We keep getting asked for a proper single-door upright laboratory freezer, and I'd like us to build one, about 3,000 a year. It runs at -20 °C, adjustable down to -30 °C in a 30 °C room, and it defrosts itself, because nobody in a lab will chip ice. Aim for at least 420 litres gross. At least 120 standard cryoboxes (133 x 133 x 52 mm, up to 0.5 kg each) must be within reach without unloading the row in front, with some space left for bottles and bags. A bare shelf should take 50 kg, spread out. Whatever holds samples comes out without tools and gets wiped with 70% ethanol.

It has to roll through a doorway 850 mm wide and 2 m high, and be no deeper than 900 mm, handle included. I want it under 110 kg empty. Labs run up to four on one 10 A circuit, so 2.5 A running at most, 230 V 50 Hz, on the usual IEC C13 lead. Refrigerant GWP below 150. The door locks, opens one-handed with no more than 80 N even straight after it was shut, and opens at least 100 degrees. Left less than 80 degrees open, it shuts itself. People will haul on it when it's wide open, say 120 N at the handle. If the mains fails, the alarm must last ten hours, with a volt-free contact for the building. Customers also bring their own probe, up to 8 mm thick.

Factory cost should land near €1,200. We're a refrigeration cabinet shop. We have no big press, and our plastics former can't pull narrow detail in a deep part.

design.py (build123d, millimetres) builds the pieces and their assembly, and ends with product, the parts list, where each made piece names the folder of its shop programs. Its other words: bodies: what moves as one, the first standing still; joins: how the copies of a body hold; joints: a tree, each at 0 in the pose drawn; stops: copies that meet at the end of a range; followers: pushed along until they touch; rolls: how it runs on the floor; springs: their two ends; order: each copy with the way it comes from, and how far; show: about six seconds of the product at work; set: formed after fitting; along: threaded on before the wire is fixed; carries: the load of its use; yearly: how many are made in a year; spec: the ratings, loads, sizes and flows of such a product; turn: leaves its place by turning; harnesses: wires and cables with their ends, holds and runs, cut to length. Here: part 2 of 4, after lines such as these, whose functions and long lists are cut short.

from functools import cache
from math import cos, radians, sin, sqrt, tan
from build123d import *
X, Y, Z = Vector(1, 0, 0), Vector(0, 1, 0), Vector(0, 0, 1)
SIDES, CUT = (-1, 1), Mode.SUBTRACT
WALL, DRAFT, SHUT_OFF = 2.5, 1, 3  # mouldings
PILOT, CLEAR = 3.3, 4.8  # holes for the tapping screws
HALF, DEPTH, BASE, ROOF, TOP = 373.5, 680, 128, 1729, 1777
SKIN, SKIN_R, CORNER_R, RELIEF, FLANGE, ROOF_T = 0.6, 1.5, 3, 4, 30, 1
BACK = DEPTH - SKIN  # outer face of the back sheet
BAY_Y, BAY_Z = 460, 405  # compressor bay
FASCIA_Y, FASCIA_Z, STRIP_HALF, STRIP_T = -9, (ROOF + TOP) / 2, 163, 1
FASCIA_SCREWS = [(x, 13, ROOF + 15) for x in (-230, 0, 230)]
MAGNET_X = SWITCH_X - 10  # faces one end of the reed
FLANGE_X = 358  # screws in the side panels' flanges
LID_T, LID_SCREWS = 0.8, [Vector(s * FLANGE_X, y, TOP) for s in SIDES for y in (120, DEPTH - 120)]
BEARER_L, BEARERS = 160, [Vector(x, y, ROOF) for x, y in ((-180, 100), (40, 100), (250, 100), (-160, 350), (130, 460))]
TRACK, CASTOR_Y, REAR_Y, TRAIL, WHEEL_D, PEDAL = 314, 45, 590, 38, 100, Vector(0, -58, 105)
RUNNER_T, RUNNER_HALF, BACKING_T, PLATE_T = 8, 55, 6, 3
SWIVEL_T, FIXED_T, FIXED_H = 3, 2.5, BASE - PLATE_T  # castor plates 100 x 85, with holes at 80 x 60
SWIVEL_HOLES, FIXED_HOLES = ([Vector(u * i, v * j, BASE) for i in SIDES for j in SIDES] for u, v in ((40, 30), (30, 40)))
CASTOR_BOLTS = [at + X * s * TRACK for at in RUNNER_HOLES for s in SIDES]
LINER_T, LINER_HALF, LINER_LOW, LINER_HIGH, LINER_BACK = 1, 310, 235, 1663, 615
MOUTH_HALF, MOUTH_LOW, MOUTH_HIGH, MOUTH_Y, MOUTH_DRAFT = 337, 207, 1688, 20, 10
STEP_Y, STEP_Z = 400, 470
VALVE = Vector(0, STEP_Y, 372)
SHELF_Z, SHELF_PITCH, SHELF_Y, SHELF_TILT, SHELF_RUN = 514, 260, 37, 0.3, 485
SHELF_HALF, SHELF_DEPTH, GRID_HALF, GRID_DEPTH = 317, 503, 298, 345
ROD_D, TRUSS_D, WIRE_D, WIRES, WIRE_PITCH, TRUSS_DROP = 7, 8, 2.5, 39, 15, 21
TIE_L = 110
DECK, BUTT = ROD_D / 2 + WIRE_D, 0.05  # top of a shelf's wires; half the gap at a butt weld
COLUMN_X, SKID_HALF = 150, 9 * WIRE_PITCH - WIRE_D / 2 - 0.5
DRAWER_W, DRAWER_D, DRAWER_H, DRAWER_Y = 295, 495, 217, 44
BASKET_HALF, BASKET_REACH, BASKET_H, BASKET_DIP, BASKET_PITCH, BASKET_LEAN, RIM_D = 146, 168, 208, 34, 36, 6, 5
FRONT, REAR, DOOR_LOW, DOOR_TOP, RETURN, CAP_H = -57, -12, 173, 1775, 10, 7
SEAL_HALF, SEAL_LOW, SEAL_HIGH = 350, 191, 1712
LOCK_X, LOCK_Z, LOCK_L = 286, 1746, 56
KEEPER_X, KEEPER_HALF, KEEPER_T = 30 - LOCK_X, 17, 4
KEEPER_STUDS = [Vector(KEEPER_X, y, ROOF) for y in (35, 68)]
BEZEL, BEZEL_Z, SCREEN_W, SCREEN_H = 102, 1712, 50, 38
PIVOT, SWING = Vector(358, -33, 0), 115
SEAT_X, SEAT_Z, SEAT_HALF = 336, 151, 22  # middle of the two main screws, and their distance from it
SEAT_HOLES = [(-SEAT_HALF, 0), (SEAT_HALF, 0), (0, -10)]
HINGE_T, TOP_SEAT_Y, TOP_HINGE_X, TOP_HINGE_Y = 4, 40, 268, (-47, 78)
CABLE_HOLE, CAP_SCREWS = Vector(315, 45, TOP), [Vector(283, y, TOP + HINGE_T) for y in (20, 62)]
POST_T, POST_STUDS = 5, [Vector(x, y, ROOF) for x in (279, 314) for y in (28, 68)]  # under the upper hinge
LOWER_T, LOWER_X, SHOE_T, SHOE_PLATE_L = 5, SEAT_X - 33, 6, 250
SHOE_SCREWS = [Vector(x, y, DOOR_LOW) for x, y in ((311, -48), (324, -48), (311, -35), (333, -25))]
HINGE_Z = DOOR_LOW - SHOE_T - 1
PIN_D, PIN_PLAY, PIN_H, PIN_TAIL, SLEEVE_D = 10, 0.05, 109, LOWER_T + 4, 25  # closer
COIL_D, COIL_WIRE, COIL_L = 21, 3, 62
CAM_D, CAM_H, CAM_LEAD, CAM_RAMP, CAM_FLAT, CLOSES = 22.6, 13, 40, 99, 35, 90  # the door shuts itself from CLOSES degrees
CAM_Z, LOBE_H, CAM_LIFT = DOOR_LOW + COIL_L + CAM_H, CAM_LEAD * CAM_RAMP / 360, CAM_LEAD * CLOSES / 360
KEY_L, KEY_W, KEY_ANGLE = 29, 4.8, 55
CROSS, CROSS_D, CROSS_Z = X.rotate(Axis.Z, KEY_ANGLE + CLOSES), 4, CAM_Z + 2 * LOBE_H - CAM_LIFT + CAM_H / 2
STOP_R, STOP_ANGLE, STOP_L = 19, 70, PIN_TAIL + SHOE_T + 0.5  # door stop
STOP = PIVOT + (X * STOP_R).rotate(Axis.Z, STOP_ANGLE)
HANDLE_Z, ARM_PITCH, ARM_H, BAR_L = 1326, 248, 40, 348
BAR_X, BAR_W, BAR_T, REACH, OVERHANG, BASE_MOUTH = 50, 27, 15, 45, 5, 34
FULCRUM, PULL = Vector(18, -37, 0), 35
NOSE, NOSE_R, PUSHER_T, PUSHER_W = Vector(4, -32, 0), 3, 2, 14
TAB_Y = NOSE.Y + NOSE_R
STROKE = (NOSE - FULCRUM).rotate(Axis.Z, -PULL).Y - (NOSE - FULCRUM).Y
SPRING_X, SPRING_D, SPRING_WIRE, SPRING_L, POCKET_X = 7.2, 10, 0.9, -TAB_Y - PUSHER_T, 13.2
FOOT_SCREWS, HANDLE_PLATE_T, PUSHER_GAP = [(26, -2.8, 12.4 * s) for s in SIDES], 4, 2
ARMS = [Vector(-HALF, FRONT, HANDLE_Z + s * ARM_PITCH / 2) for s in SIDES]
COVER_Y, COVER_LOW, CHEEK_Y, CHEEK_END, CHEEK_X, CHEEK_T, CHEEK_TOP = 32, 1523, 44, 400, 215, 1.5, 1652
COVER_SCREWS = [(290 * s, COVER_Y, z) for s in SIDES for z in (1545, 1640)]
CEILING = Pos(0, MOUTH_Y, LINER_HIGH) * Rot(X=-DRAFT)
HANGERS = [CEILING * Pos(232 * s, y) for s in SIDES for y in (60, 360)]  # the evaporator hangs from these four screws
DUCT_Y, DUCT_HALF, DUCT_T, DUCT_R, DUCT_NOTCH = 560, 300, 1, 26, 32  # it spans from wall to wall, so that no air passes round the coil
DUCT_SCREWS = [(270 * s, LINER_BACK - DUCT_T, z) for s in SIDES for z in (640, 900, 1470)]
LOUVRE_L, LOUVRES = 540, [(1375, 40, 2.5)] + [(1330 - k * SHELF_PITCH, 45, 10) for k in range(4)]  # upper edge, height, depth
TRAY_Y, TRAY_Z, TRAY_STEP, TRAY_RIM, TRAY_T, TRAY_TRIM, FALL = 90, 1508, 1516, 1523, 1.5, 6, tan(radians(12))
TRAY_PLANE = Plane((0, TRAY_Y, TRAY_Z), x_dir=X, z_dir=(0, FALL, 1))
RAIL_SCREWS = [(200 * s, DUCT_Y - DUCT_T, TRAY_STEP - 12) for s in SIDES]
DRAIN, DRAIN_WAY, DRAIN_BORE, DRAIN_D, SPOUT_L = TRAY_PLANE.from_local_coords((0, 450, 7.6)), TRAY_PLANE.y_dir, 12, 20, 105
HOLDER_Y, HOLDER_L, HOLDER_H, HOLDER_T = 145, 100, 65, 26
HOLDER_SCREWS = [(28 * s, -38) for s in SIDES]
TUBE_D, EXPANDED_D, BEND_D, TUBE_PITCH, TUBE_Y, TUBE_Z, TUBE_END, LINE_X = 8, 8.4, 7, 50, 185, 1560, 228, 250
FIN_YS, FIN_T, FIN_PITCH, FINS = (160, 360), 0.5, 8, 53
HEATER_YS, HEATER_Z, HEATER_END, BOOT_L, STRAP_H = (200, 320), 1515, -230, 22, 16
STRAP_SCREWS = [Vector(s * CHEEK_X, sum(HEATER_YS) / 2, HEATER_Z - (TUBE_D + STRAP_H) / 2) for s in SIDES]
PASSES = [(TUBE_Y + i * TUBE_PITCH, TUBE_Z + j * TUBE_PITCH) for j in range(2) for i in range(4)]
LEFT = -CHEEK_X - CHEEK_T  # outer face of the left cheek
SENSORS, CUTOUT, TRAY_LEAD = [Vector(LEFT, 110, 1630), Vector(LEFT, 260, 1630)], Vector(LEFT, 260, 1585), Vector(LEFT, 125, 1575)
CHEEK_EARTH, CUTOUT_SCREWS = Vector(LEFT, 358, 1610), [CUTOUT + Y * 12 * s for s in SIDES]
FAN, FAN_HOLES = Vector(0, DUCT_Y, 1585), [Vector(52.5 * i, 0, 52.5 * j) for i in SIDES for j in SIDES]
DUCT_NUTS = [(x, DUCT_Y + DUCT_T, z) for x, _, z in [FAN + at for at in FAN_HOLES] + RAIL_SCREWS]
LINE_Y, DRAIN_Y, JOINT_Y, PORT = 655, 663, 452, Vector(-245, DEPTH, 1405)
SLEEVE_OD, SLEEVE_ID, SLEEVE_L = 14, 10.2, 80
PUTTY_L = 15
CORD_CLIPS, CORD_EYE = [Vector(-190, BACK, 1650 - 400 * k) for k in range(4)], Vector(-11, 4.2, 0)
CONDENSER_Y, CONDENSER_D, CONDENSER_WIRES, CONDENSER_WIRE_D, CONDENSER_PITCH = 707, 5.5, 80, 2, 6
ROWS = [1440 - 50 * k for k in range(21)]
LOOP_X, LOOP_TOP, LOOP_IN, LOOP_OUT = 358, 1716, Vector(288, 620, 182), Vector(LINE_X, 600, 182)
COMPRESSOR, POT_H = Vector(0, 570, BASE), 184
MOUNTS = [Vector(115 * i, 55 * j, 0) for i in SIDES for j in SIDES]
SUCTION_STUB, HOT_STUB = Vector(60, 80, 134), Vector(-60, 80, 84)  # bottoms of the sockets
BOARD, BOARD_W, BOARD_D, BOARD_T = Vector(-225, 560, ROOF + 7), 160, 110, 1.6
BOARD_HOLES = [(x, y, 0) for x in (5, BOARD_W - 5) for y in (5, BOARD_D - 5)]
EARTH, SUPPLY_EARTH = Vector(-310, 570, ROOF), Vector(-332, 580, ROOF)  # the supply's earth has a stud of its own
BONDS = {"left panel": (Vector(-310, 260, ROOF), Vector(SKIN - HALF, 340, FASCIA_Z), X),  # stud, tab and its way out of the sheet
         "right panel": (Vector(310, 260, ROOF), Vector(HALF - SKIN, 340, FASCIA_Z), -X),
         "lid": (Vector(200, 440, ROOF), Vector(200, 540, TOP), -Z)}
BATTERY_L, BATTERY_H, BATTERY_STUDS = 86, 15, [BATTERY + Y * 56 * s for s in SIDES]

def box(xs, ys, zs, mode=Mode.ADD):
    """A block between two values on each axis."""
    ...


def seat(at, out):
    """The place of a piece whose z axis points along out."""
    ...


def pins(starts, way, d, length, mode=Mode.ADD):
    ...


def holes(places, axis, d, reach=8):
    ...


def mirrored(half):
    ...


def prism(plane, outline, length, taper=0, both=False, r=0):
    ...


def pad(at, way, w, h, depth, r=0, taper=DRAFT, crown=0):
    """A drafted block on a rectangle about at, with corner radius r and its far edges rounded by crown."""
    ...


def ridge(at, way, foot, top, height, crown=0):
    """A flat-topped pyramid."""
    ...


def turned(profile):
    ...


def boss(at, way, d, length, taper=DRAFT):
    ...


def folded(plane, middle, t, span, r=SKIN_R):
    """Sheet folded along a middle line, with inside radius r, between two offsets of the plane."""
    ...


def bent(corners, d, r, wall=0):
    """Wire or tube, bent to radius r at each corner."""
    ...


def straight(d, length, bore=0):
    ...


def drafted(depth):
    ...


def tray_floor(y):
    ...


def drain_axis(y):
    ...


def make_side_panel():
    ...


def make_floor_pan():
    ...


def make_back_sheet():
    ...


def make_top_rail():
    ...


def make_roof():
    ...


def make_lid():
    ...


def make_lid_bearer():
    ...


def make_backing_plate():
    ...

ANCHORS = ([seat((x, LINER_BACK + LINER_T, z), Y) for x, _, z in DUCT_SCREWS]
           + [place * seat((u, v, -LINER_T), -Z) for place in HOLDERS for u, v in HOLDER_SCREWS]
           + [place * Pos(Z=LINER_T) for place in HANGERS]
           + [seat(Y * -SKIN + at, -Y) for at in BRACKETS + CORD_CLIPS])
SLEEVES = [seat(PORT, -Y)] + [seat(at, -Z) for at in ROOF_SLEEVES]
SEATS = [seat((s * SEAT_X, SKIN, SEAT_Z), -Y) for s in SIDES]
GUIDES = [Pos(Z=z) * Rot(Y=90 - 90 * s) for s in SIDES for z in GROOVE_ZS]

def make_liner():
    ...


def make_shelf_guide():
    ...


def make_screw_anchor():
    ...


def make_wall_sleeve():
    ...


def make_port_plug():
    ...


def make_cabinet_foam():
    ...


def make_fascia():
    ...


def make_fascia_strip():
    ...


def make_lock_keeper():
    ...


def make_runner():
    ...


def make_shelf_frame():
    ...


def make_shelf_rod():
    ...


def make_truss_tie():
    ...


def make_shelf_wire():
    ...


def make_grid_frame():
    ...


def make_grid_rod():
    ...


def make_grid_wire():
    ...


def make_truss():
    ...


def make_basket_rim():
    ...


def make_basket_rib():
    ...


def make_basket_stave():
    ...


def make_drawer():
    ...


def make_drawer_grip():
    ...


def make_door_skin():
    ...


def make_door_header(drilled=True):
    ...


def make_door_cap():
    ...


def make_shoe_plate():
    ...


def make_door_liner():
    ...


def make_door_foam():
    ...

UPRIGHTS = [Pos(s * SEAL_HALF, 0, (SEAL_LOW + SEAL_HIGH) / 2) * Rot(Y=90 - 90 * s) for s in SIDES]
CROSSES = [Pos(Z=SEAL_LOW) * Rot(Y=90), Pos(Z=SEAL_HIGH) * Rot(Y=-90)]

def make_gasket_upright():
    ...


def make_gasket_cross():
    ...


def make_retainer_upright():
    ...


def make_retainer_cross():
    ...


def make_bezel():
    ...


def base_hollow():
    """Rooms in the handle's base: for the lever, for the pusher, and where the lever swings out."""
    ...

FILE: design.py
def make_handle_base(drilled=True):
    edge = REAR - FRONT
    with BuildPart() as base:  # wraps the door's corner, open toward the bar
        add(pad((BASE_MOUTH, (edge - REACH) / 2, 0), -X, REACH + edge, ARM_H + 0.6, BASE_MOUTH + OVERHANG, 1, 0.5))
        add(prism(Plane.XY, [(0, 0), (50, 0), (50, 50), (-0.6, 50)], ARM_H, both=True), mode=CUT)
        add(base_hollow(), mode=CUT)
        for s in SIDES:  # ribs beside the spring; the lever's nose stops on them
            add(pad((2.4 - OVERHANG, (TAB_Y + STROKE - 2.1) / 2, s * (PUSHER_W / 2 + 1.6)), X, -TAB_Y - STROKE - 1.9, 2.4, 18, taper=0.5))
            fillet([e for e in base.edges(Select.NEW) if s * e.center().Z > PUSHER_W / 2 + 2.5], 0.7)
            add(pad((0, edge, s * 13.7), -Y, 5.6, 8, edge - 1, 1, 0.5), mode=CUT)
        box((POCKET_X, POCKET_X + 2), (-19, -3), (-PUSHER_W / 2 - 1, PUSHER_W / 2 + 1))  # closes the spring's pocket
        holes(FOOT_SCREWS, Y, 4.5, 4)
        if drilled:
            holes([FULCRUM], Z, 5, ARM_H)
    return base.part


def make_handle_lever():
    seat_y, bar = BAR_T - REACH, BAR_X - BAR_W / 2
    with BuildPart() as lever:
        with BuildSketch() as section:
            with Locations(FULCRUM):
                Circle(REACH + FULCRUM.Y)
            with Locations(NOSE):
                Circle(NOSE_R)
            heel = 2.6 - REACH  # rests against the front wall of the base
            Polygon((NOSE.X - NOSE_R, NOSE.Y), (NOSE.X - NOSE_R, heel), (NOSE.X + 2, heel), (FULCRUM.X, heel + 2), (FULCRUM.X, NOSE.Y),
                    (NOSE.X, NOSE.Y + 2), align=None)
            Polygon((FULCRUM.X, -REACH), (bar, -REACH), (bar, seat_y), (BAR_X + 10, seat_y), (BAR_X + 10, seat_y + 6), (bar - 6, seat_y + 6),
                    (FULCRUM.X, seat_y), align=None)
            fillet(section.vertices().group_by(Axis.X)[-1], 1.5)
        extrude(amount=ARM_H / 2 - 2.7, both=True)
        holes([FULCRUM], Z, 5.1, ARM_H)
        holes([(BAR_X, seat_y, 0)], Y, 5.5)
    return lever.part


def make_handle_bar():
    with BuildPart() as bar:
        with BuildSketch():
            RectangleRounded(BAR_W, BAR_T, 2)
        extrude(amount=BAR_L / 2, both=True)
        pins([(0, BAR_T / 2, s * ARM_PITCH / 2) for s in SIDES], -Y, 5, 10, CUT)  # M5
        pins([(0, BAR_T / 2, s * ARM_PITCH / 2) for s in SIDES], -Y, 4.2, 12, CUT)
    return bar.part


def make_pusher():
    x, m, foot = -0.3 - PUSHER_T / 2, PUSHER_T / 2, -FRONT - PUSHER_GAP
    return folded(Plane.XY, [(12.5, TAB_Y + m), (x, TAB_Y + m), (x, foot - m), (10.5, foot - m)], PUSHER_T, (-PUSHER_W / 2, PUSHER_W / 2), PUSHER_T)


def make_pusher_spring():
    return straight(SPRING_D, SPRING_L, SPRING_D - 2 * SPRING_WIRE)


def make_handle_plate():
    with BuildPart() as plate:
        box((3, 63), (SKIN, SKIN + HANDLE_PLATE_T), (-30, 30))
        fillet(plate.edges().filter_by(Axis.Y), 3)
        holes(FOOT_SCREWS, Y, 4)  # M4
    return plate.part


# ---- Hinges

def make_lower_hinge():
    m, left = LOWER_T / 2, LOWER_X
    with BuildPart() as hinge:
        add(folded(Plane.YZ, [(-m, BASE + 2), (-m, HINGE_Z - m), (FRONT - 2, HINGE_Z - m)], LOWER_T, (left, HALF), LOWER_T))
        add(prism(Plane.XY.offset(HINGE_Z), [(left, -18), (left, FRONT - 2), (left + 41, FRONT - 2)], -LOWER_T), mode=CUT)
        fillet(hinge.edges().filter_by(Axis.Y).group_by(Axis.Z)[0], 4)
        holes(SHOE_SCREWS[-1:], Z, 12, 15)  # way for the shoe's last screw
        holes([(SEAT_X + u, 0, SEAT_Z + v) for u, v in SEAT_HOLES], Y, 6.6)
        holes([(SEAT_X + s * SEAT_HALF, 0, SEAT_Z - 13) for s in SIDES], Y, 5)
        holes([at + Z * HINGE_Z for at in (PIVOT, STOP)], Z, PIN_D)
    return hinge.part


def make_lower_pin():
    with BuildPart() as pin:
        pins([Z * -PIN_TAIL], Z, PIN_D - PIN_PLAY, PIN_TAIL + PIN_H)
        chamfer(pin.edges().filter_by(GeomType.CIRCLE), 1)
        holes([Z * (CROSS_Z - HINGE_Z)], CROSS, CROSS_D)
    return pin.part


def make_stop_pin():
    return straight(PIN_D, STOP_L)


def make_door_shoe():
    with BuildPart() as shoe:  # takes the door's weight, the closer's spring and the stop
        with BuildSketch(Plane.XY.offset(DOOR_LOW)):
            with Locations((HALF, FRONT)):
                RectangleRounded(HALF - LOWER_X, 42, 2, align=(Align.MAX, Align.MIN))
            with BuildLine(mode=Mode.PRIVATE) as path:  # its front end stops the door
                CenterArc(PIVOT, STOP_R, STOP_ANGLE - SWING + 0.9, SWING + 2)
            SlotArc(path.wire(), PIN_D + 0.6, mode=CUT)
        extrude(amount=-SHOE_T)
        holes([PIVOT + Z * DOOR_LOW], Z, PIN_D + 2)
        with Locations(*[seat(at - Z * SHOE_T, -Z) for at in SHOE_SCREWS]):
            CounterSinkHole(2.75, 5.6, SHOE_T, 90)
    return shoe.part


def make_closer_spring():
    return straight(COIL_D, COIL_L, COIL_D - 2 * COIL_WIRE)


def face_cam():
    """A cup under z = 0 with two lobes: the ramps turn the door shut, and on the flat crests it stands open."""
    r, bore = CAM_D / 2, PIN_D / 2 + 0.1
    with BuildSketch(Plane.XZ) as section:
        Polygon((bore - 1, -1), (r + 1, -1), (r + 1, LOBE_H), (bore - 1, LOBE_H), align=None)
    with BuildPart() as lobe:
        revolve(section.sketch, -Axis.Z, CAM_FLAT)
        split(bisect_by=Plane((0, 0, 0), z_dir=Y.rotate(Axis.X, -DRAFT).rotate(Axis.Z, -CAM_FLAT)))
        with BuildLine() as ramp:
            Helix(CAM_LEAD, LOBE_H, r, lefthand=True)
        sweep(section.sketch, ramp.wire().rotate(Axis.X, 180), is_frenet=True)
    with BuildPart() as cam:
        pins([(0, 0, 0)], -Z, CAM_D + 4, CAM_H)
        with PolarLocations(0, 2):
            add(lobe.part)
        cup = [(bore, -CAM_H), (r, -CAM_H), (r - 0.25, LOBE_H + 1), (r - 3.35, LOBE_H + 1), (r - 3.6, WALL - CAM_H), (bore, WALL - CAM_H)]
        add(turned(cup), mode=Mode.INTERSECT)
    return cam.part


def make_sliding_cam():
    with BuildPart() as cam:  # keyed to the door
        add(face_cam())
        add([pad((s * (KEY_L / 2 - 3), 0, -CAM_H), Z, 6, KEY_W, CAM_H - 1, 0.5, 0.5) for s in SIDES])
    return cam.part


def make_fixed_cam():
    with BuildPart() as cam:  # pinned to the hinge pin
        add(face_cam())
        holes([Z * -CAM_H / 2], X, CROSS_D, CAM_D)
    return cam.part


UPPER_PIN = [(4.5, 0), (5.375, 0), (5.975, 0.6), (5.975, 9.4), (6.015, 10), (6.015, 14), (7.5, 14), (7.5, 15), (4.5, 15)]  # headed, and hollow for the cable


def make_upper_pin():
    return turned(UPPER_PIN)


def make_upper_hinge():
    with BuildPart() as hinge:
        box((TOP_HINGE_X, HALF), TOP_HINGE_Y, (TOP, TOP + HINGE_T))
        fillet(hinge.edges().filter_by(Axis.Z), 4)
        holes([PIVOT + Z * TOP, CABLE_HOLE], Z, 12)
        holes([(FLANGE_X, TOP_SEAT_Y + s * SEAT_HALF, TOP) for s in SIDES], Z, 6.6)
        holes(CAP_SCREWS, Z, 4)  # M4
    return hinge.part


def make_hinge_cover():
    z, w, d = TOP + HINGE_T, HALF - TOP_HINGE_X, TOP_HINGE_Y[1] - TOP_HINGE_Y[0]
    middle = Vector(HALF - w / 2, sum(TOP_HINGE_Y) / 2, z)
    with BuildPart() as cover:
        add(pad(middle, Z, w, d, 10, 4, crown=1))
        add(pad(middle, Z, w - 3.6, d - 3.6, 8.2, 2.2, crown=0.9), mode=CUT)
        add(pad(middle + (2.5 - w / 2, 0, 9), Z, 2, d - 8, 3))
        add([boss(at + Z * 10, -Z, 12.6, 10) for at in CAP_SCREWS])
        add([boss(at + Z * 10, -Z, 9, 8) for at in CAP_SCREWS], mode=CUT)
        holes(CAP_SCREWS, Z, 4.5)
    return cover.part


def make_seat_cover():
    with BuildPart() as cover:
        box((0.5 - HALF, 31 - SEAT_X), (-2, 0), (BASE + 2, DOOR_LOW - 2))
        fillet(cover.edges().filter_by(Axis.Y), 3)
        holes([(s * SEAT_HALF - SEAT_X, 0, SEAT_Z) for s in SIDES], Y, 6.6)
    return cover.part


# ---- Evaporator and air path

def louvre(top, high, deep):
    """A step that is sunk into the duct's face and open at its top, where it scoops the falling air."""
    with BuildPart() as hood:
        add(prism(Plane.YZ, [(DUCT_Y, top), (DUCT_Y + deep, top), (DUCT_Y, top - high)], LOUVRE_L / 2, both=True))
        add(prism(Plane.XY, mirrored([(LOUVRE_L / 2, DUCT_Y), (LOUVRE_L / 2 - 2 * deep, DUCT_Y + 2 * deep)]), TOP), mode=Mode.INTERSECT)
    return hood.part


def duct_blank():
    m, rear = DUCT_T / 2, LINER_BACK - DUCT_T / 2
    middle = mirrored([(DUCT_HALF - 40, rear), (DUCT_HALF - 18, rear), (DUCT_HALF, DUCT_Y + m)])
    with BuildPart() as duct:
        add(folded(Plane.XY, middle, DUCT_T, (STEP_Z + 25, CHEEK_TOP - DUCT_NOTCH)))
        half = duct.faces().sort_by(Axis.Y)[0].bounding_box().max.X
        box((-half, half), (DUCT_Y, DUCT_Y + DUCT_T), (CHEEK_TOP - DUCT_NOTCH, CHEEK_TOP))
        fillet(duct.edges().filter_by(Axis.Y).group_by(Axis.Z)[-1], DUCT_R)
        holes([FAN], Y, 114)
        holes(DUCT_NUTS, Y, 5.4)
        holes([(LINE_X, DUCT_Y, z) for _, z in PASSES[3::4]], Y, 12)
        holes([drain_axis(DUCT_Y)], Y, DRAIN_D)
        holes([(PORT.X, DUCT_Y, PORT.Z)], Y, 12)  # a probe passes from the sensor port into the chamber
        holes(DUCT_SCREWS, Y, CLEAR)
        holes([(x, DUCT_Y, z) for x, _, z in DUCT_SCREWS], Y, 12)  # the screws go in here
    return duct.part


def make_air_duct():
    hoods = [louvre(*sizes) for sizes in LOUVRES]
    with BuildPart() as duct:
        add(duct_blank())
        add([Pos(Y=DUCT_T) * hood for hood in hoods])
        add(hoods, mode=CUT)
    return duct.part


def make_tray_rail():
    y, z = DUCT_Y - DUCT_T / 2, TRAY_STEP - DUCT_T / 2
    with BuildPart() as rail:  # carries the tray's rear edge
        add(folded(Plane.YZ, [(y, TRAY_STEP - 20), (y, z), (DUCT_Y - 12, z)], DUCT_T, (10 - DUCT_HALF, DUCT_HALF - 10)))
        holes(RAIL_SCREWS, Y, CLEAR)
    return rail.part


def heater_slots():
    """Open downward, so that the heater drops out of the coil."""
    with Locations(*[(y, HEATER_Z - 40) for y in HEATER_YS]):
        SlotCenterToCenter(80, EXPANDED_D, 90)


def cheek(side):
    x, m = side * (CHEEK_X + CHEEK_T / 2), CHEEK_T / 2
    with BuildPart() as plate:
        add(folded(Plane.XY, [(side * 297, CHEEK_Y + m), (x, CHEEK_Y + m), (x, CHEEK_END)], CHEEK_T, (tray_floor(CHEEK_END), CHEEK_TOP), CHEEK_T))
        add(CEILING * folded(Plane.XZ, [(x, -20), (x, -m), (side * 242, -m)], CHEEK_T, (MOUTH_Y + 5 - CHEEK_END, MOUTH_Y - 6 - CHEEK_Y), CHEEK_T))
        near = TRAY_Y + 16  # the lower edge dips into the tray, and lets its front wall slide out
        edge = [(y, tray_floor(y) + high) for y, high in ((DEPTH, 5), (near, 5), (near, 17), (CHEEK_Y + 4, 17))]
        add(prism(Plane.YZ, [(0, BASE), (DEPTH, BASE), *edge, (0, edge[-1][1])], HALF, both=True), mode=CUT)
        with BuildSketch(Plane.YZ):
            heater_slots()
        extrude(amount=HALF, both=True, mode=CUT)
        holes([(x, y, z) for y, z in PASSES], X, EXPANDED_D)
        holes([(u, CHEEK_Y, z) for u, _, z in COVER_SCREWS], Y, 5.4)
        holes(STRAP_SCREWS, X, 5.4)
        with Locations(*HANGERS):
            Cylinder(CLEAR / 2, 6, mode=CUT)
    return plate.part


def make_heater_strap():
    with BuildPart() as strap:  # closes the slots under the heater
        add(pad((0, 0, 0), Z, HEATER_YS[1] - HEATER_YS[0] + 20, STRAP_H, CHEEK_T, 2, 0))
        holes([(0, 0, 0)], Z, 4.5)
    return strap.part


def make_right_cheek():
    return cheek(1)


def make_left_cheek():
    with BuildPart() as plate:
        add(cheek(-1))
        holes(SENSORS, X, 6.1)
        holes(CUTOUT_SCREWS, X, 4.2)
        holes([TRAY_LEAD], X, 12)
        holes([CHEEK_EARTH], X, 4)
    return plate.part


FIN_OUTLINE = [(y, tray_floor(y) + 6) for y in FIN_YS] + [(y, LINER_HIGH - drafted(y - MOUTH_Y) - 3) for y in FIN_YS[::-1]]
FIN_FLANGES = [FIN_OUTLINE[2:], [(y, tray_floor(y) + 6) for y in (HEATER_YS[0] + 30, HEATER_YS[1] - 30)]]
FIN_HOLES = [(at, EXPANDED_D) for at in PASSES] + [((SENSORS[1].Y, SENSORS[1].Z), 6)]
FIN_PACK = (FINS - 1) * FIN_PITCH + FIN_T


def make_fin_pack():
    with BuildPart() as pack:
        with BuildSketch(*[Plane.XY.offset(k * FIN_PITCH) for k in range(FINS)]):
            Polygon(*FIN_OUTLINE, align=None)
            for at, d in FIN_HOLES:
                with Locations(at):
                    Circle(d / 2, mode=CUT)
        extrude(amount=FIN_T)
        for a, b in FIN_FLANGES:
            a, b = Vector(a), Vector(b)
            inward = Z.cross(b - a).normalized() * FIN_T
            add(prism(Plane.XY, [a, b, b + inward, a + inward], FIN_PACK))
        with BuildSketch():
            heater_slots()
        extrude(amount=FIN_PACK, mode=CUT)
    return pack.part


def tray_form(inset):
    """A stepped rim that follows the liner's walls, round a basin whose rear wall leads the water to the middle."""
    top = Plane((0, 0, TRAY_RIM + TRAY_TRIM), x_dir=-X, z_dir=-Z)
    rim, basin = ([(LINER_HALF - drafted(y - MOUTH_Y) - gap - inset, y) for y in (front + inset, rear - inset)]
                  for gap, front, rear in ((1, TRAY_Y, DUCT_Y + 20), (8, TRAY_Y + 7, DUCT_Y - 40)))
    with BuildPart() as step:
        add(prism(top, mirrored(rim), top.origin.Z - TRAY_STEP - inset, 3))
        fillet(step.edges().filter_by(Plane.XY, reverse=True), 14 - inset)
        fillet(step.edges().group_by(Axis.Z)[0], 3 - inset)
    with BuildPart() as form:
        add(prism(top, mirrored(basin + [(25, DUCT_Y - 16 - inset)]), 140, 3))
        fillet(form.edges().filter_by(Plane.XY, reverse=True), 10 - inset)
        split(bisect_by=TRAY_PLANE.offset(inset))
        fillet(form.faces().sort_by(SortBy.AREA)[-2:].sort_by(Axis.Z)[0].edges(), 4 - inset)
        add(step.part)
        fillet(form.faces().filter_by(Axis.Z).sort_by(Axis.Z)[0].inner_wires().edges(), 2.5 + inset)
    return form.part


def make_drip_tray():
    with BuildPart() as tray:  # slides in along its slope
        add(tray_form(0))
        add(tray_form(TRAY_T), mode=CUT)
        box((-HALF, HALF), (0, DUCT_Y - 0.5), (BASE, TRAY_RIM), Mode.INTERSECT)
        pins([DRAIN], DRAIN_WAY, DRAIN_BORE, 12, CUT)
    return tray.part


def spout_saddle():
    return pad(DRAIN + TRAY_PLANE.z_dir * 4, DRAIN_WAY, 36, 26, 14, 3, SHUT_OFF)


def make_drain_spout():
    with BuildPart() as spout:  # cemented to the tray; it plugs loosely into the drain tube
        add(spout_saddle())
        add(tray_form(-2), mode=Mode.INTERSECT)
        add(boss(DRAIN, DRAIN_WAY, DRAIN_BORE + 5, SPOUT_L, 0.5))
        add([tray_form(0), boss(DRAIN + DRAIN_WAY * 4, DRAIN_WAY, DRAIN_BORE + 1.8, SPOUT_L, 0.5)], mode=CUT)
    return spout.part


def make_tray_holder():
    half = HOLDER_L / 2
    with BuildPart() as holder:  # gabled, so that it carries the sloping tray on either wall
        for inset, mode in ((0, Mode.ADD), (WALL, CUT)):
            eave = [(half - inset, inset - HOLDER_H), (half - inset, -(half - inset) * FALL - inset)]
            add(prism(Plane.XY, eave + [(0, -inset)] + mirrored(eave)[2:], HOLDER_T - inset, DRAFT, r=inset / 2), mode=mode)
            add(pad((0, -34, 0), Z, 36 - 2 * inset, 50 - 2 * inset, HOLDER_T + 12 - inset, 6 - inset, crown=4 - inset), mode=mode)
        for u, v in HOLDER_SCREWS:
            add(boss((u, v, HOLDER_T), -Z, 15, HOLDER_T))
            add(boss((u, v, HOLDER_T), -Z, 10.5, HOLDER_T - WALL), mode=CUT)
            holes([(u, v, 0)], Z, CLEAR)
    return holder.part


def make_front_cover():
    half, top, deep = LINER_HALF - 1.5, LINER_HIGH - 1.5, CHEEK_Y - COVER_Y
    with BuildPart() as cover:  # the air enters between its lower edge and the tray
        for inset, mode in ((0, Mode.ADD), (WALL, CUT)):
            with BuildSketch(Plane.XZ.offset(-CHEEK_Y)) as outline:
                Polygon(*mirrored([(half - inset, COVER_LOW + inset), (half - inset, top - inset)]), align=None)
                fillet(outline.vertices().group_by(Axis.Y)[-1], 29 - inset)
            extrude(amount=deep - inset, taper=DRAFT, mode=mode)
        fillet(cover.faces().filter_by(Axis.Y).sort_by(Axis.Y)[1].edges(), WALL / 2)
        box((-268, 268), (COVER_Y, COVER_Y + 0.6), (COVER_LOW, COVER_LOW + 22), CUT)
        for s in SIDES:  # these ears shut the way round the coil, and keep the tray down
            add(pad((s * (half - LEFT) / 2, CHEEK_Y, COVER_LOW + WALL / 2), Y, half + LEFT - 2, WALL, TRAY_Y + 5 - CHEEK_Y, taper=0.5))
        add([boss(at, Y, 9, deep) for at in COVER_SCREWS])
        add([boss(Y * deep + at, -Y, CLEAR + 0.2, deep) for at in COVER_SCREWS], mode=CUT)
    return cover.part


# ---- Refrigerant circuit (corners, diameter, bend radius, wall)

SOCKET = 8  # lap of a brazed joint
HOT, COLD = COMPRESSOR + HOT_STUB, COMPRESSOR + SUCTION_STUB
ZIGZAG = [(s * 320 * (-1) ** k, CONDENSER_Y, z) for k, z in enumerate(ROWS) for s in SIDES][1:-1]
SERPENTINE = ([HOT, (HOT.X, CONDENSER_Y, HOT.Z), (-LOOP_X, CONDENSER_Y, HOT.Z), (-LOOP_X, CONDENSER_Y, ROWS[0])] + ZIGZAG
              + [(x, CONDENSER_Y, z) for x, z in ((LOOP_X, ROWS[-1]), (LOOP_X, LOOP_IN.Z), (LOOP_IN.X, LOOP_IN.Z))] + [LOOP_IN - Y * SOCKET])
SEAMS = [Vector(-262, CONDENSER_Y, ROWS[k]) for k in (5, 13)]  # three stock lengths meet here in brazed sleeves
SEAM_D, SEAM_WALL = 7, 0.7
UPPER_CONDENSER, MIDDLE_CONDENSER, LOWER_CONDENSER = ((corners, CONDENSER_D, 25, 0.7) for corners in (
    [*SERPENTINE[:14], SEAMS[0]], [SEAMS[0], *SERPENTINE[14:30], SEAMS[1]], [SEAMS[1], *SERPENTINE[30:]]))
FRAME_LOOP = ([LOOP_IN] + [(x, SKIN + 2, z) for x, z in (
    (LOOP_IN.X, LOOP_IN.Z), (LOOP_X, LOOP_IN.Z), (LOOP_X, LOOP_TOP), (-LOOP_X, LOOP_TOP), (-LOOP_X, LOOP_OUT.Z),
    (LOOP_OUT.X, LOOP_OUT.Z))] + [LOOP_OUT]), 4, 12, 0.5
DRIER, DRIER_L = LOOP_OUT + (0, 30, 40), 100
LIQUID_PIPE = [LOOP_OUT - Y * SOCKET, LOOP_OUT + Y * 65, DRIER + Y * 35, DRIER - Y * SOCKET], CONDENSER_D, 20, 0.7
# Capillary and suction line are soldered together over 1.4 m as a heat exchanger, and lie in the foam
CAPILLARY, SUCTION_LINE = (([(LINE_X, y, z) for y, z in (
    (JOINT_Y + 14, top), (LINE_Y - aside, top), (LINE_Y - aside, BAY_Z + 22 + aside), (BAY_Y - 20 - aside, BAY_Z + 22 + aside),
    (BAY_Y - 20 - aside, low), (tail, low))], d, 18, 0.7) for d, aside, top, low, tail in (
    (2, 5, TUBE_Z, DRIER.Z, DRIER.Y - DRIER_L + SOCKET), (TUBE_D, 0, TUBE_Z + TUBE_PITCH, COLD.Z, COMPRESSOR.Y)))
SUCTION_PIPE = [(LINE_X, COMPRESSOR.Y - SOCKET, COLD.Z), (LINE_X, COLD.Y + 42, COLD.Z), COLD + Y * 42, COLD], 9.5, 20, 0.7  # gives with the compressor
HAIRPIN = [(TUBE_END, 0, 0), (-247, 0, 0), (-247, TUBE_PITCH, 0), (TUBE_END, TUBE_PITCH, 0)], TUBE_D, TUBE_PITCH / 2, 0.7
RETURN_BEND = [(TUBE_END - SOCKET, 0, 0), (260, 0, 0), (260, TUBE_PITCH, 0), (TUBE_END - SOCKET, TUBE_PITCH, 0)], BEND_D, TUBE_PITCH / 2, 0.6
COIL_ELBOW = [(TUBE_END - SOCKET, PASSES[-1][0], 0), (LINE_X, PASSES[-1][0], 0), (LINE_X, JOINT_Y + SOCKET, 0)], BEND_D, 14, 0.6
DRAIN_END = Vector(0, DRAIN_Y, BAY_Z - 20)
DRAIN_TUBE = [drain_axis(LINER_BACK - 3), drain_axis(DRAIN_Y), DRAIN_END], DRAIN_D, 30, 1.5  # runs down the warm side of the foam
LINER_HOLES = [(VALVE, 25), (drain_axis(LINER_BACK), DRAIN_D + 1.5),
               *[((LINE_X, LINER_BACK, line[0][0][2]), line[1] + 0.5) for line in (CAPILLARY, SUCTION_LINE)]]


def make_upper_condenser():
    return bent(*UPPER_CONDENSER)


def make_middle_condenser():
    return bent(*MIDDLE_CONDENSER)


def make_lower_condenser():
    return bent(*LOWER_CONDENSER)


def make_condenser_sleeve():
    return straight(SEAM_D, 2 * SOCKET, SEAM_D - 2 * SEAM_WALL)


def make_condenser_wire():
    return straight(CONDENSER_WIRE_D, ROWS[0] - ROWS[-1] + 20)


def make_condenser_bracket():
    high = CONDENSER_Y - CONDENSER_D / 2 - BACK
    with BuildPart() as bracket:
        add(folded(Plane.XY, [(-10, 0.5), (12, 0.5), (12, high - 0.5), (46, high - 0.5)], 1, (-22, 22)))
        holes([(0, 0, 0)], Y, CLEAR)
    return bracket.part


def make_frame_loop():
    return bent(*FRAME_LOOP)


def make_capillary():
    return bent(*CAPILLARY)


def make_hairpin():
    r, wide, start = TUBE_D / 2, EXPANDED_D / 2, LEFT - 3
    leg = turned([(r - 0.7, start), (r, start), (wide, start + 2), (wide, TUBE_END), (wide - 0.66, TUBE_END), (wide - 0.66, start + 2)])
    with BuildPart() as hairpin:  # laced with 0.4 of play, then expanded into fins and cheeks
        add(bent(*HAIRPIN))
        split(bisect_by=Plane.YZ.offset(start), keep=Keep.BOTTOM)
        add([seat(Y * y, X) * leg for y in (0, TUBE_PITCH)])
    return hairpin.part


def make_return_bend():
    return bent(*RETURN_BEND)


def make_coil_elbow():
    return bent(*COIL_ELBOW)


def make_suction_line():
    return bent(*SUCTION_LINE)


def make_suction_pipe():
    return bent(*SUCTION_PIPE)


def make_liquid_pipe():
    return bent(*LIQUID_PIPE)


def make_drain_tube():
    return bent(*DRAIN_TUBE)


def make_water_pan():
    with BuildPart() as pan:  # sits on the warm compressor; its screw stands above the water
        add(pad((0, 40, 40), -Z, 200, 160, 40, 20, 3, 5))
        add(pad((0, 40, 40), -Z, 196, 156, 38, 18, 3, 3), mode=CUT)
        add(boss((0, 0, 0), Z, 22, 36, 3))
        add(boss((0, 0, 0), Z, 18, 34, 3), mode=CUT)
        holes([(0, 0, 35)], Z, 5.5)
    return pan.part


def make_control_board():
    with BuildPart() as board:
        box((0, BOARD_W), (0, BOARD_D), (0, BOARD_T))
        holes(BOARD_HOLES, Z, 3.2)
    return board.part


# ---- Bought parts

def make_screw(d, length, head, high, point=0.5):
    tip = d / 2 - 0.55 * point
    with BuildPart() as screw:
        add(turned([(0, -length), (tip, -length), (d / 2, point - length), (d / 2, 0), (head / 2, 0), (head / 2, high), (0, high)]))
        fillet(screw.edges().sort_by(Axis.Z)[-1], 0.6 * high)
        with BuildSketch(Plane.XY.offset(high)):
            RegularPolygon(0.35 * d, 6)
        extrude(amount=-high / 2, mode=CUT)
    return screw.part


def make_nut(d, flats, high):
    with BuildPart() as nut:
        with BuildSketch():
            RegularPolygon(flats / 2, 6, major_radius=False)
            Circle(d / 2, mode=CUT)
        extrude(amount=high)
    return nut.part


def make_bolt(d, length, flats, high):
    return make_nut(d, flats, high) + Pos(Z=-length) * straight(d, length + high)


def make_clinch_nut(d, shank, body, high):
    return straight(body, high, d) + Pos(Z=-0.9) * straight(shank, 0.9, d)


def castor_legs(outline, y, hub):
    half = hub / 2 + FIXED_T
    with BuildPart() as legs:
        add([prism(Plane.YZ.offset(s * hub / 2), outline, s * FIXED_T) for s in SIDES])
        pins([(-half, y, WHEEL_D / 2)], X, 10, 2 * half)
        add([seat((s * half, y, WHEEL_D / 2), X * s) * make_bolt(10, 1, 16, 6.5) for s in SIDES])
    return legs.part


def make_castor_plate():
    with BuildPart() as plate:
        add(pad(Z * BASE, -Z, 100, 85, SWIVEL_T, 7.5, 0))
        add(Pos(Z=BASE - SWIVEL_T) * turned([(0, -15.5), (9, -15.5), (9, -12.7), (6, -12.7), (6, -5), (29, -5), (23, 0), (0, 0)]))
        holes(SWIVEL_HOLES, Z, 9)
    return plate.part


def make_castor_fork():
    top = BASE - SWIVEL_T - 10
    with BuildPart() as fork:
        add(castor_legs([(-TRAIL - 10, 40), (-TRAIL + 10, 40), (18, 95), (18, top), (PEDAL.Y - 7, top), (PEDAL.Y - 7, 98)], -TRAIL, 44))
        pins([Z * (top + 5)], -Z, 64, 7.5)
        box((-22, 22), (PEDAL.Y + 8, 0), (top - FIXED_T, top))
        pins([PEDAL - X * 22], X, 5, 44)
        holes([Z * top], Z, 12.2)
    return fork.part


def make_castor_pedal():
    with BuildPart() as pedal:  # its over-centre spring is inside the unit
        add(prism(Plane.YZ, [(0, 4), (-22, -4), (-34, -16), (-50, -16), (-50, -19), (-32, -19), (-20, -8), (0, -4)], 21.5, both=True))
        pins([X * -21.5], X, 10, 43)
        holes([(0, 0, 0)], X, 5.2, 25)
    return pedal.part


def make_castor_bracket():
    with BuildPart() as bracket:
        add(castor_legs([(-11, 40), (11, 40), (26, FIXED_H), (-26, FIXED_H)], 0, 40))
        add(pad(Z * FIXED_H, -Z, 85, 100, FIXED_T, 6, 0))
        holes(FIXED_HOLES, Z, 9)
    return bracket.part


def make_wheel(hub):
    half = [(5.1, hub / 2 - 0.2), (11, hub / 2 - 0.2), (11, 8), (36, 8), (38, 16), (WHEEL_D / 2, 16)]
    with BuildPart() as wheel:
        add(turned(half + [(r, -z) for r, z in half[::-1]]))
        fillet(wheel.edges().filter_by(GeomType.CIRCLE).group_by(SortBy.RADIUS)[-1], 8)
    return wheel.part


def make_compressor():
    with BuildPart() as pot:
        add(pad(Z * 18, Z, 190, 150, POT_H - 18, 70, 0))
        fillet(pot.edges().group_by(Axis.Z)[0] + pot.edges().group_by(Axis.Z)[-1], 35)
        add(pad(Z * 105, Z, 196, 156, 6, 73, 0))  # weld of the two shells
        add(pad(Z * 15, Z, 260, 140, 3, 15, 0))
        holes([at + Z * 15 for at in MOUNTS], Z, 16)
        box((-130, -90), (-25, 25), (50, 100))  # starter and overload protector
        pins([(HOT_STUB.X, 55, SUCTION_STUB.Z)], Y, 6, 45)  # charging tube, pinched and brazed shut
        add(pad((HOT_STUB.X, 100, SUCTION_STUB.Z), Y, 8, 1.6, 8, taper=0))
        pins([Z * POT_H], Z, 12, 34)
        holes([Z * (POT_H + 34)], Z, 5, 10)
        for at, d in ((SUCTION_STUB, SUCTION_PIPE[1]), (HOT_STUB, CONDENSER_D)):
            pins([at + Y * SOCKET], -Y, d + 2, 35)
            pins([at], Y, d + 0.1, SOCKET, CUT)
            pins([at], -Y, d - 1.4, 20, CUT)
    return pot.part


def make_rubber_mount():
    return turned([(4.5, 0), (12, 0), (12, 15), (8, 15), (8, 18), (11, 18), (11, 22), (4.5, 22)])


def make_mount_sleeve():
    return turned([(3.2, 0), (4.5, 0), (4.5, 22), (11, 22), (11, 23.5), (3.2, 23.5)])


def make_drain_valve():
    r = DRAIN_D / 2 - 0.3  # stretched over the tube
    with BuildPart() as valve:
        add(turned([(r, -10), (r + 1.5, -10), (r + 1.5, 2), (0, 2), (0, 0), (r, 0)]))
        add(ridge(Z * 2, Z, (15, 15), (20, 1.4), 18))
        add(ridge((0, 0, 0), Z, (13, 13), (18, 0.1), 20), mode=CUT)
    return valve.part


def make_drier():
    neck = DRIER_L - SOCKET
    return turned([(2.8, 0), (3.75, 0), (3.75, SOCKET), (9.5, 18), (9.5, neck - 10), (2, neck), (2, DRIER_L), (1.05, DRIER_L), (1.05, neck),
                   (8.7, neck - 10.5), (8.7, 18.5), (2.8, SOCKET)])


def make_coupling(d):
    r, coil = d / 2, BEND_D / 2
    return turned([(coil, 0), (coil + 2.5, 0), (coil + 2.5, 7), (5, 7), (5, 15), (r + 2.5, 15), (r + 2.5, 22), (r, 22), (r, 14),
                   (r - 0.5, 14), (coil - 0.5, SOCKET), (coil, SOCKET)])


def make_heater():
    front, rear = HEATER_YS
    with BuildPart() as heater:
        add(bent([(x, y, HEATER_Z) for x, y in ((HEATER_END, front), (245, front), (245, rear), (HEATER_END, rear))], TUBE_D, 20))
        pins([(HEATER_END, y, HEATER_Z) for y in HEATER_YS], -X, 12, BOOT_L)  # vulcanised ends
    return heater.part


def make_tray_heater():
    with BuildPart() as heater:
        add(prism(Plane.XY, mirrored([(275, 25), (275, 415), (20, 440)]), 1))
        pins([(0, 420, 1.8)], Y, 3, 30 + SPOUT_L)  # this tail thaws the spout
        add(pad(Y * 35, Z, 16, 12, 5, taper=0))  # moulded lead entry, at the high end
    return heater.part


def make_fan_frame():
    with BuildPart() as housing:
        add(pad((0, 0, 0), Z, 120, 120, 25, 6, 0))
        holes([(0, 0, 0)], Z, 115.6, 25)
        holes([(at.X, at.Z, 0) for at in FAN_HOLES], Z, 4.3, 25)
        box((-59, 59), (-2, 2), (0, 3))
        box((-2, 2), (-59, 59), (0, 3))
        add(turned([(0, 0), (21, 0), (21, 3), (4, 3), (4, 18), (0, 18)]))
    return housing.part


def make_fan_rotor():
    with BuildPart() as rotor:
        pins([Z * 3.2], Z, 42, 21)
        with PolarLocations(37, 7):
            with Locations(Location((0, 0, 14), (40, 0, 0))):
                Box(37, 22, 1.2)
        pins([(0, 0, 0)], Z, 8.1, 18.1, CUT)
    return rotor.part


def make_cutout():
    with BuildPart() as cutout:
        add(pad((0, 0, 0), Z, 32, 17, 0.8, 6, 0))
        pins([(0, 0, 0)], Z, 15, 14)
        holes([X * 12 * s for s in SIDES], Z, 3.4)
    return cutout.part


def make_sensor():
    return turned([(0, -30), (3, -30), (3, -5), (3.45, -CHEEK_T), (3, -CHEEK_T), (3, 0), (4.5, 0), (4.5, 6), (0, 6)])


def make_relief_valve():
    with BuildPart() as valve:  # lets room air in from the compressor bay
        add(turned([(0, -8), (14, -8), (16, -4), (24, -4), (27, 0), (12.3, 0), (12.3, 70), (10, 70), (10, -5), (0, -5)]))
        with PolarLocations(6.5, 6):
            Cylinder(2, 20, mode=CUT)
    return valve.part


def make_lock_barrel():
    with BuildPart() as barrel:
        pins([(0, 0, 0)], -Z, 19, LOCK_L)
        box((-8, 8), (-10, 10), (-LOCK_L, 0), Mode.INTERSECT)
        add(turned([(0, 0), (12.5, 0), (12.5, 1.5), (11, 2.5), (0, 2.5)]))
        holes([(0, 0, 0)], Z, 13.1, 50)
    return barrel.part


def make_lock_plug():
    with BuildPart() as plug:
        pins([Z * 2.5], -Z, 13, LOCK_L + 2.7)
        box((-1.1, 1.1), (-3.9, 3.9), (-14, 3), CUT)  # keyway
    return plug.part


def make_lock_cam():
    return prism(Plane.XY, mirrored([(8, -8), (8, 21)]), -3)


def make_blanking_plug():
    return turned([(0, 1), (0, 0), (8.5, 0), (8.5, -5), (9.3, -5), (10, -SKIN), (9.5, -SKIN), (9.5, 0), (12.5, 0), (12, 1)])


def make_display():
    with BuildPart() as display:
        add(pad((0, 0, 0), Z, SCREEN_W, SCREEN_H, 2, taper=0))
        add(pad((0, 0, 0), -Z, SCREEN_W + 14, SCREEN_H + 10, 8, taper=0))
        box((-6, 6), (0, 8), (-14, -8))  # socket
    return display.part


def make_inlet():
    with BuildPart() as inlet:  # IEC 60320 C14: pins 4 x 2, 14 apart
        box((-15.5, 15.5), (-18, 18), (0, 3))
        box((-13.6, 13.6), (-15.9, 15.9), (-24, 0))
        add(prism(Plane.XZ, mirrored([(13.6, -7), (14.3, -ROOF_T)]), 4, both=True))
        add(prism(Plane.XY.offset(3), mirrored([(12.2, -3), (12.2, 8), (7.5, 13)]), -18), mode=CUT)
        for x, y, tip in ((-7, 3, -2), (7, 3, -2), (0, 7, 1)):
            box((x - 1, x + 1), (y - 2, y + 2), (-15, tip))
            box((x - 0.4, x + 0.4), (y - 3.15, y + 3.15), (-32, -24))
    return inlet.part


def make_cord_grip():
    with BuildPart() as grip:
        add(turned([(2.8, 0), (2.8, -9.6), (5.1, -9.6), (6.5, -ROOF_T), (5.9, -ROOF_T), (5.9, 0)]))
        box((-7, 7), (-5.3, 5.3), (-10, 0), Mode.INTERSECT)
        add(straight(15, 6.4, 5.6))
    return grip.part


def make_earth_tab():
    return straight(8, 1) + make_block(6.3, 0.8, 10)


def make_grommet(panel):
    return turned([(4, 2), (4, -panel - 2), (5.8, -panel - 2), (6.8, -panel), (6, -panel), (6, 0), (8, 0), (8, 2)])


def make_bush(bore, length, flange, wall=1):
    return straight(flange, 1, bore) + Pos(Z=1 - length) * straight(bore + 2 * wall, length, bore)

def make_cord_clip():
    eye = Vector(CORD_EYE.X, -5, CORD_EYE.Y)
    with BuildPart() as clip:
        box((eye.X, 5), (-5, 5), (0, 2.4))
        pins([eye], Y, 8.3, 10)
        pins([eye], Y, 5.8, 10, CUT)
        holes([(0, 0, 0)], Z, 4.4)
    return clip.part


def make_cable_clip():
    with BuildPart() as clip:
        box((-6, 6), (-8, 8), (0, 1))
        box((-4, 4), (-2.6, 2.6), (0, 5.6))
        holes([Z * 3], X, 2.9)
    return clip.part


def make_block(w, h, depth):
    return pad((0, 0, 0), Z, w, h, depth, taper=0)


if __name__ == "__main__":
    side_panel, runner, backing_plate, anchor, sleeve = make_side_panel(), make_runner(), make_backing_plate(), make_screw_anchor(), make_wall_sleeve()
    shelf_frame, shelf_wire, grid_wire, truss = make_shelf_frame(), make_shelf_wire(), make_grid_wire(), make_truss()
    rim, rib, stave, drawer, grip = make_basket_rim(), make_basket_rib(), make_basket_stave(), make_drawer(), make_drawer_grip()
    shelf_rod, guide = make_shelf_rod(), make_shelf_guide()
    hairpin, return_bend, condenser_wire = make_hairpin(), make_return_bend(), make_condenser_wire()
    m4 = {length: make_screw(4, length, 8, 3.1) for length in (6, 8, 16, 30)}
    m3, hinge_screw, castor_bolt = make_screw(3, 6, 5.6, 2.4), make_screw(6, 12, 10.5, 3.3), make_bolt(8, 16, 13, 8.1) + straight(18, 1.5)
    short_screw, long_screw = (make_screw(4.2, length, 8, 3.4, 3) for length in (13, 19))
    clinch_nut, lock_nut = make_clinch_nut(4, 5.4, 7.9, 2), make_nut(4, 7, 3.8)

    shelves = [Pos(0, SHELF_Y, SHELF_Z + k * SHELF_PITCH) for k in range(4)]
    grid = Pos(0, MOUTH_Y, LINER_LOW) * Rot(X=DRAFT) * Pos(0, SHELF_Y - MOUTH_Y, TRUSS_DROP + TRUSS_D / 2)  # stands on its trusses
    deck = [seat(((k - WIRES // 2) * WIRE_PITCH, -2, DECK - WIRE_D / 2), Y) for k in range(WIRES)]
    drawers = [place * Pos(s * COLUMN_X, DRAWER_Y - SHELF_Y, DECK + DRAWER_H) for place in shelves[:3] for s in SIDES]
    baskets = [grid * Pos(s * COLUMN_X, BASKET_REACH, DECK) for s in SIDES]
    swivels = [Vector(s * TRACK, CASTOR_Y, 0) for s in SIDES]
    axles = [Vector(s * TRACK, y, WHEEL_D / 2) for y in (CASTOR_Y - TRAIL, REAR_Y) for s in SIDES]
    long_magnet, short_magnet = SEAL_HIGH - SEAL_LOW + 10, 2 * SEAL_HALF - 10.4
    studs = [Pos(EARTH - Z * ROOF_T), seat(CHEEK_EARTH + X * CHEEK_T, -X), *[Pos(stud - Z * ROOF_T) for stud, _, _ in BONDS.values()],
             Pos(SUPPLY_EARTH - Z * ROOF_T)]
    lock, screen = seat((-LOCK_X, FRONT, LOCK_Z), -Y), seat((0, FRONT, BEZEL_Z), -Y)

    assembly = Compound(children=[
        make_floor_pan(),  # Floor pan-1
        Pos(Y=DEPTH) * Rot(Z=180) * side_panel,  # Side panel-1
        Pos() * side_panel,  # Side panel-2
        make_back_sheet(),  # Back sheet-1
        make_top_rail(),  # Top rail-1
        make_roof(),  # Roof-1
        make_lid(),  # Lid-1
        *[Pos(at) * make_lid_bearer() for at in BEARERS],  # Lid bearer
        make_liner(),  # Liner-1
        *[place * guide for place in GUIDES],  # Shelf guide
        make_cabinet_foam(),  # Cabinet foam-1
        *[place * backing_plate for place in SEATS],  # Backing plate
        *[place * anchor for place in ANCHORS],  # Screw anchor
        *[place * sleeve for place in SLEEVES],  # Wall sleeve
        SLEEVES[1] * straight(SLEEVE_ID, PUTTY_L, 4.8),  # Mains putty-1
        SLEEVES[2] * straight(SLEEVE_ID, PUTTY_L, 3.5),  # Signal putty-1
        seat(PORT, Y) * make_port_plug(),  # Port plug-1
        seat(VALVE, Y) * make_relief_valve(),  # Relief valve-1
        make_fascia(),  # Fascia-1
        make_fascia_strip(),  # Fascia strip-1
        make_lock_keeper(),  # Lock keeper-1
        *[Pos(at - Z * ROOF_T) * straight(4, 12) for at in KEEPER_STUDS + POST_STUDS + BATTERY_STUDS],  # Roof stud
        *[Pos(at + Z * KEEPER_T) * lock_nut for at in KEEPER_STUDS],  # Roof nut
        *[Pos(at + Z * POST_T) * lock_nut for at in POST_STUDS],  # Roof nut
        *[Pos(X=s * TRACK) * runner for s in SIDES],  # Runner
        *[Pos(at) * make_castor_plate() for at in swivels],  # Castor plate
        *[Pos(at) * make_castor_fork() for at in swivels],  # Castor fork
        *[Pos(at + PEDAL) * make_castor_pedal() for at in swivels],  # Castor pedal
        *[seat(at, X) * make_wheel(44) for at in axles[:2]],  # Front wheel
        *[Pos(s * TRACK, REAR_Y) * make_castor_bracket() for s in SIDES],  # Castor bracket
        *[seat(at, X) * make_wheel(40) for at in axles[2:]],  # Rear wheel
        *[seat(at - Z * SWIVEL_T, -Z) * castor_bolt for at in CASTOR_BOLTS[:8]],  # Castor bolt
        *[seat(at - Z * (PLATE_T + FIXED_T), -Z) * castor_bolt for at in CASTOR_BOLTS[8:]],  # Castor bolt
        *[seat(at, Y) * short_screw for at in FASCIA_SCREWS],  # Fascia screw
        *[seat(at - Z * SKIN, -Z) * (straight(15, 0.8, 4) + straight(6, 5, 4)) for at in LID_SCREWS],  # Weld nut
        *[Pos(at + Z * LID_T) * m4[6] for at in LID_SCREWS],  # Lid screw

        *[place * shelf_frame for place in shelves],  # Shelf frame
        *[place * seat(Y * SHELF_DEPTH * k / 3, X) * shelf_rod for place in shelves for k in (1, 2)],  # Shelf rod
        *[place * wire * shelf_wire for place in shelves for wire in deck],  # Shelf wire
        *[place * Pos(Y=k * SHELF_DEPTH / 3) * truss for place in shelves for k in range(4)],  # Truss
        *[place * seat((-TIE_L / 2, k * SHELF_DEPTH / 3 + TRUSS_D, -TRUSS_DROP), X) * make_truss_tie() for place in shelves for k in (1, 2)],  # Truss tie
        grid * make_grid_frame(),  # Grid frame-1
        grid * seat(Y * GRID_DEPTH / 2, X) * make_grid_rod(),  # Grid rod-1
        *[grid * wire * grid_wire for wire in deck],  # Grid wire
        *[grid * Pos(Y=k * GRID_DEPTH / 2) * truss for k in range(3)],  # Truss
        *[place * drawer for place in drawers],  # Drawer
        *[place * Rot(X=DRAFT) * grip for place in drawers],  # Drawer grip
        *[place * rim for place in baskets],  # Basket rim
        *[place * Pos(Y=(k - 3.5) * BASKET_PITCH) * rib for place in baskets for k in range(8)],  # Basket rib
        *[place * Pos(X=(k - 3) * BASKET_PITCH) * stave for place in baskets for k in range(7)],  # Basket stave

        make_door_skin(),  # Door skin-1
        make_door_header(),  # Door header-1
        make_door_cap(),  # Door cap-1
        make_shoe_plate(),  # Shoe plate-1
        make_door_liner(),  # Door liner-1
        make_door_foam(),  # Door foam-1
        *[place * make_retainer_upright() for place in UPRIGHTS],  # Retainer upright
        *[place * make_retainer_cross() for place in CROSSES],  # Retainer cross
        *[place * make_gasket_upright() for place in UPRIGHTS],  # Gasket upright
        *[place * make_gasket_cross() for place in CROSSES],  # Gasket cross
        *[place * Pos(0, -1.8, -long_magnet / 2) * make_block(10, 3, long_magnet) for place in UPRIGHTS],  # Long magnet
        *[place * Pos(0, -1.8, -short_magnet / 2) * make_block(10, 3, short_magnet) for place in CROSSES],  # Short magnet
        screen * make_bezel(),  # Bezel-1
        screen * make_display(),  # Display-1
        lock * make_lock_barrel(),  # Lock barrel-1
        lock * make_lock_plug(),  # Lock plug-1
        lock * Pos(Z=-LOCK_L - 0.2) * make_lock_cam(),  # Lock cam-1
        seat((-LOCK_X, REAR - SKIN, LOCK_Z), Y) * make_nut(19, 22, 3),  # Lock nut-1
        seat((LOCK_X, FRONT, LOCK_Z), -Y) * make_blanking_plug(),  # Blanking plug-1
        seat((MAGNET_X, REAR - SKIN - WALL, FASCIA_Z), -Y) * straight(10, 3),  # Switch magnet-1
        *[Pos(at) * make_handle_base() for at in ARMS],  # Handle base
        *[Pos(at) * make_handle_lever() for at in ARMS],  # Handle lever
        *[Pos(at) * make_handle_plate() for at in ARMS],  # Handle plate
        *[Pos(at) * make_pusher() for at in ARMS],  # Pusher
        *[seat(at + X * SPRING_X, -Y) * make_pusher_spring() for at in ARMS],  # Pusher spring
        *[Pos(at + FULCRUM - Z * ARM_H / 2) * straight(5, ARM_H) for at in ARMS],  # Handle pin
        Pos(BAR_X - HALF, FRONT - REACH + BAR_T / 2, HANDLE_Z) * make_handle_bar(),  # Handle bar-1
        *[seat(at + (BAR_X, BAR_T - REACH + 6, 0), Y) * make_screw(5, 14, 9.5, 3.7) for at in ARMS],  # Bar screw
        *[seat(arm + at, -Y) * m4[8] for arm in ARMS for at in FOOT_SCREWS],  # Handle screw

        make_lower_hinge(),  # Lower hinge-1
        Pos(PIVOT + Z * HINGE_Z) * make_lower_pin(),  # Lower pin-1
        Pos(STOP + Z * (HINGE_Z - PIN_TAIL)) * make_stop_pin(),  # Stop pin-1
        make_door_shoe(),  # Door shoe-1
        *[seat(at - Z * SHOE_T, -Z) * turned([(0, -16), (2.5, -16), (2.5, -3.1), (5.6, 0), (0, 0)]) for at in SHOE_SCREWS],  # Shoe screw
        seat(PIVOT + Z * (DOOR_LOW - SHOE_T), -Z) * make_bush(PIN_D, 7, 18),  # Lower bush-1
        Pos(PIVOT + Z * DOOR_LOW) * make_closer_spring(),  # Closer spring-1
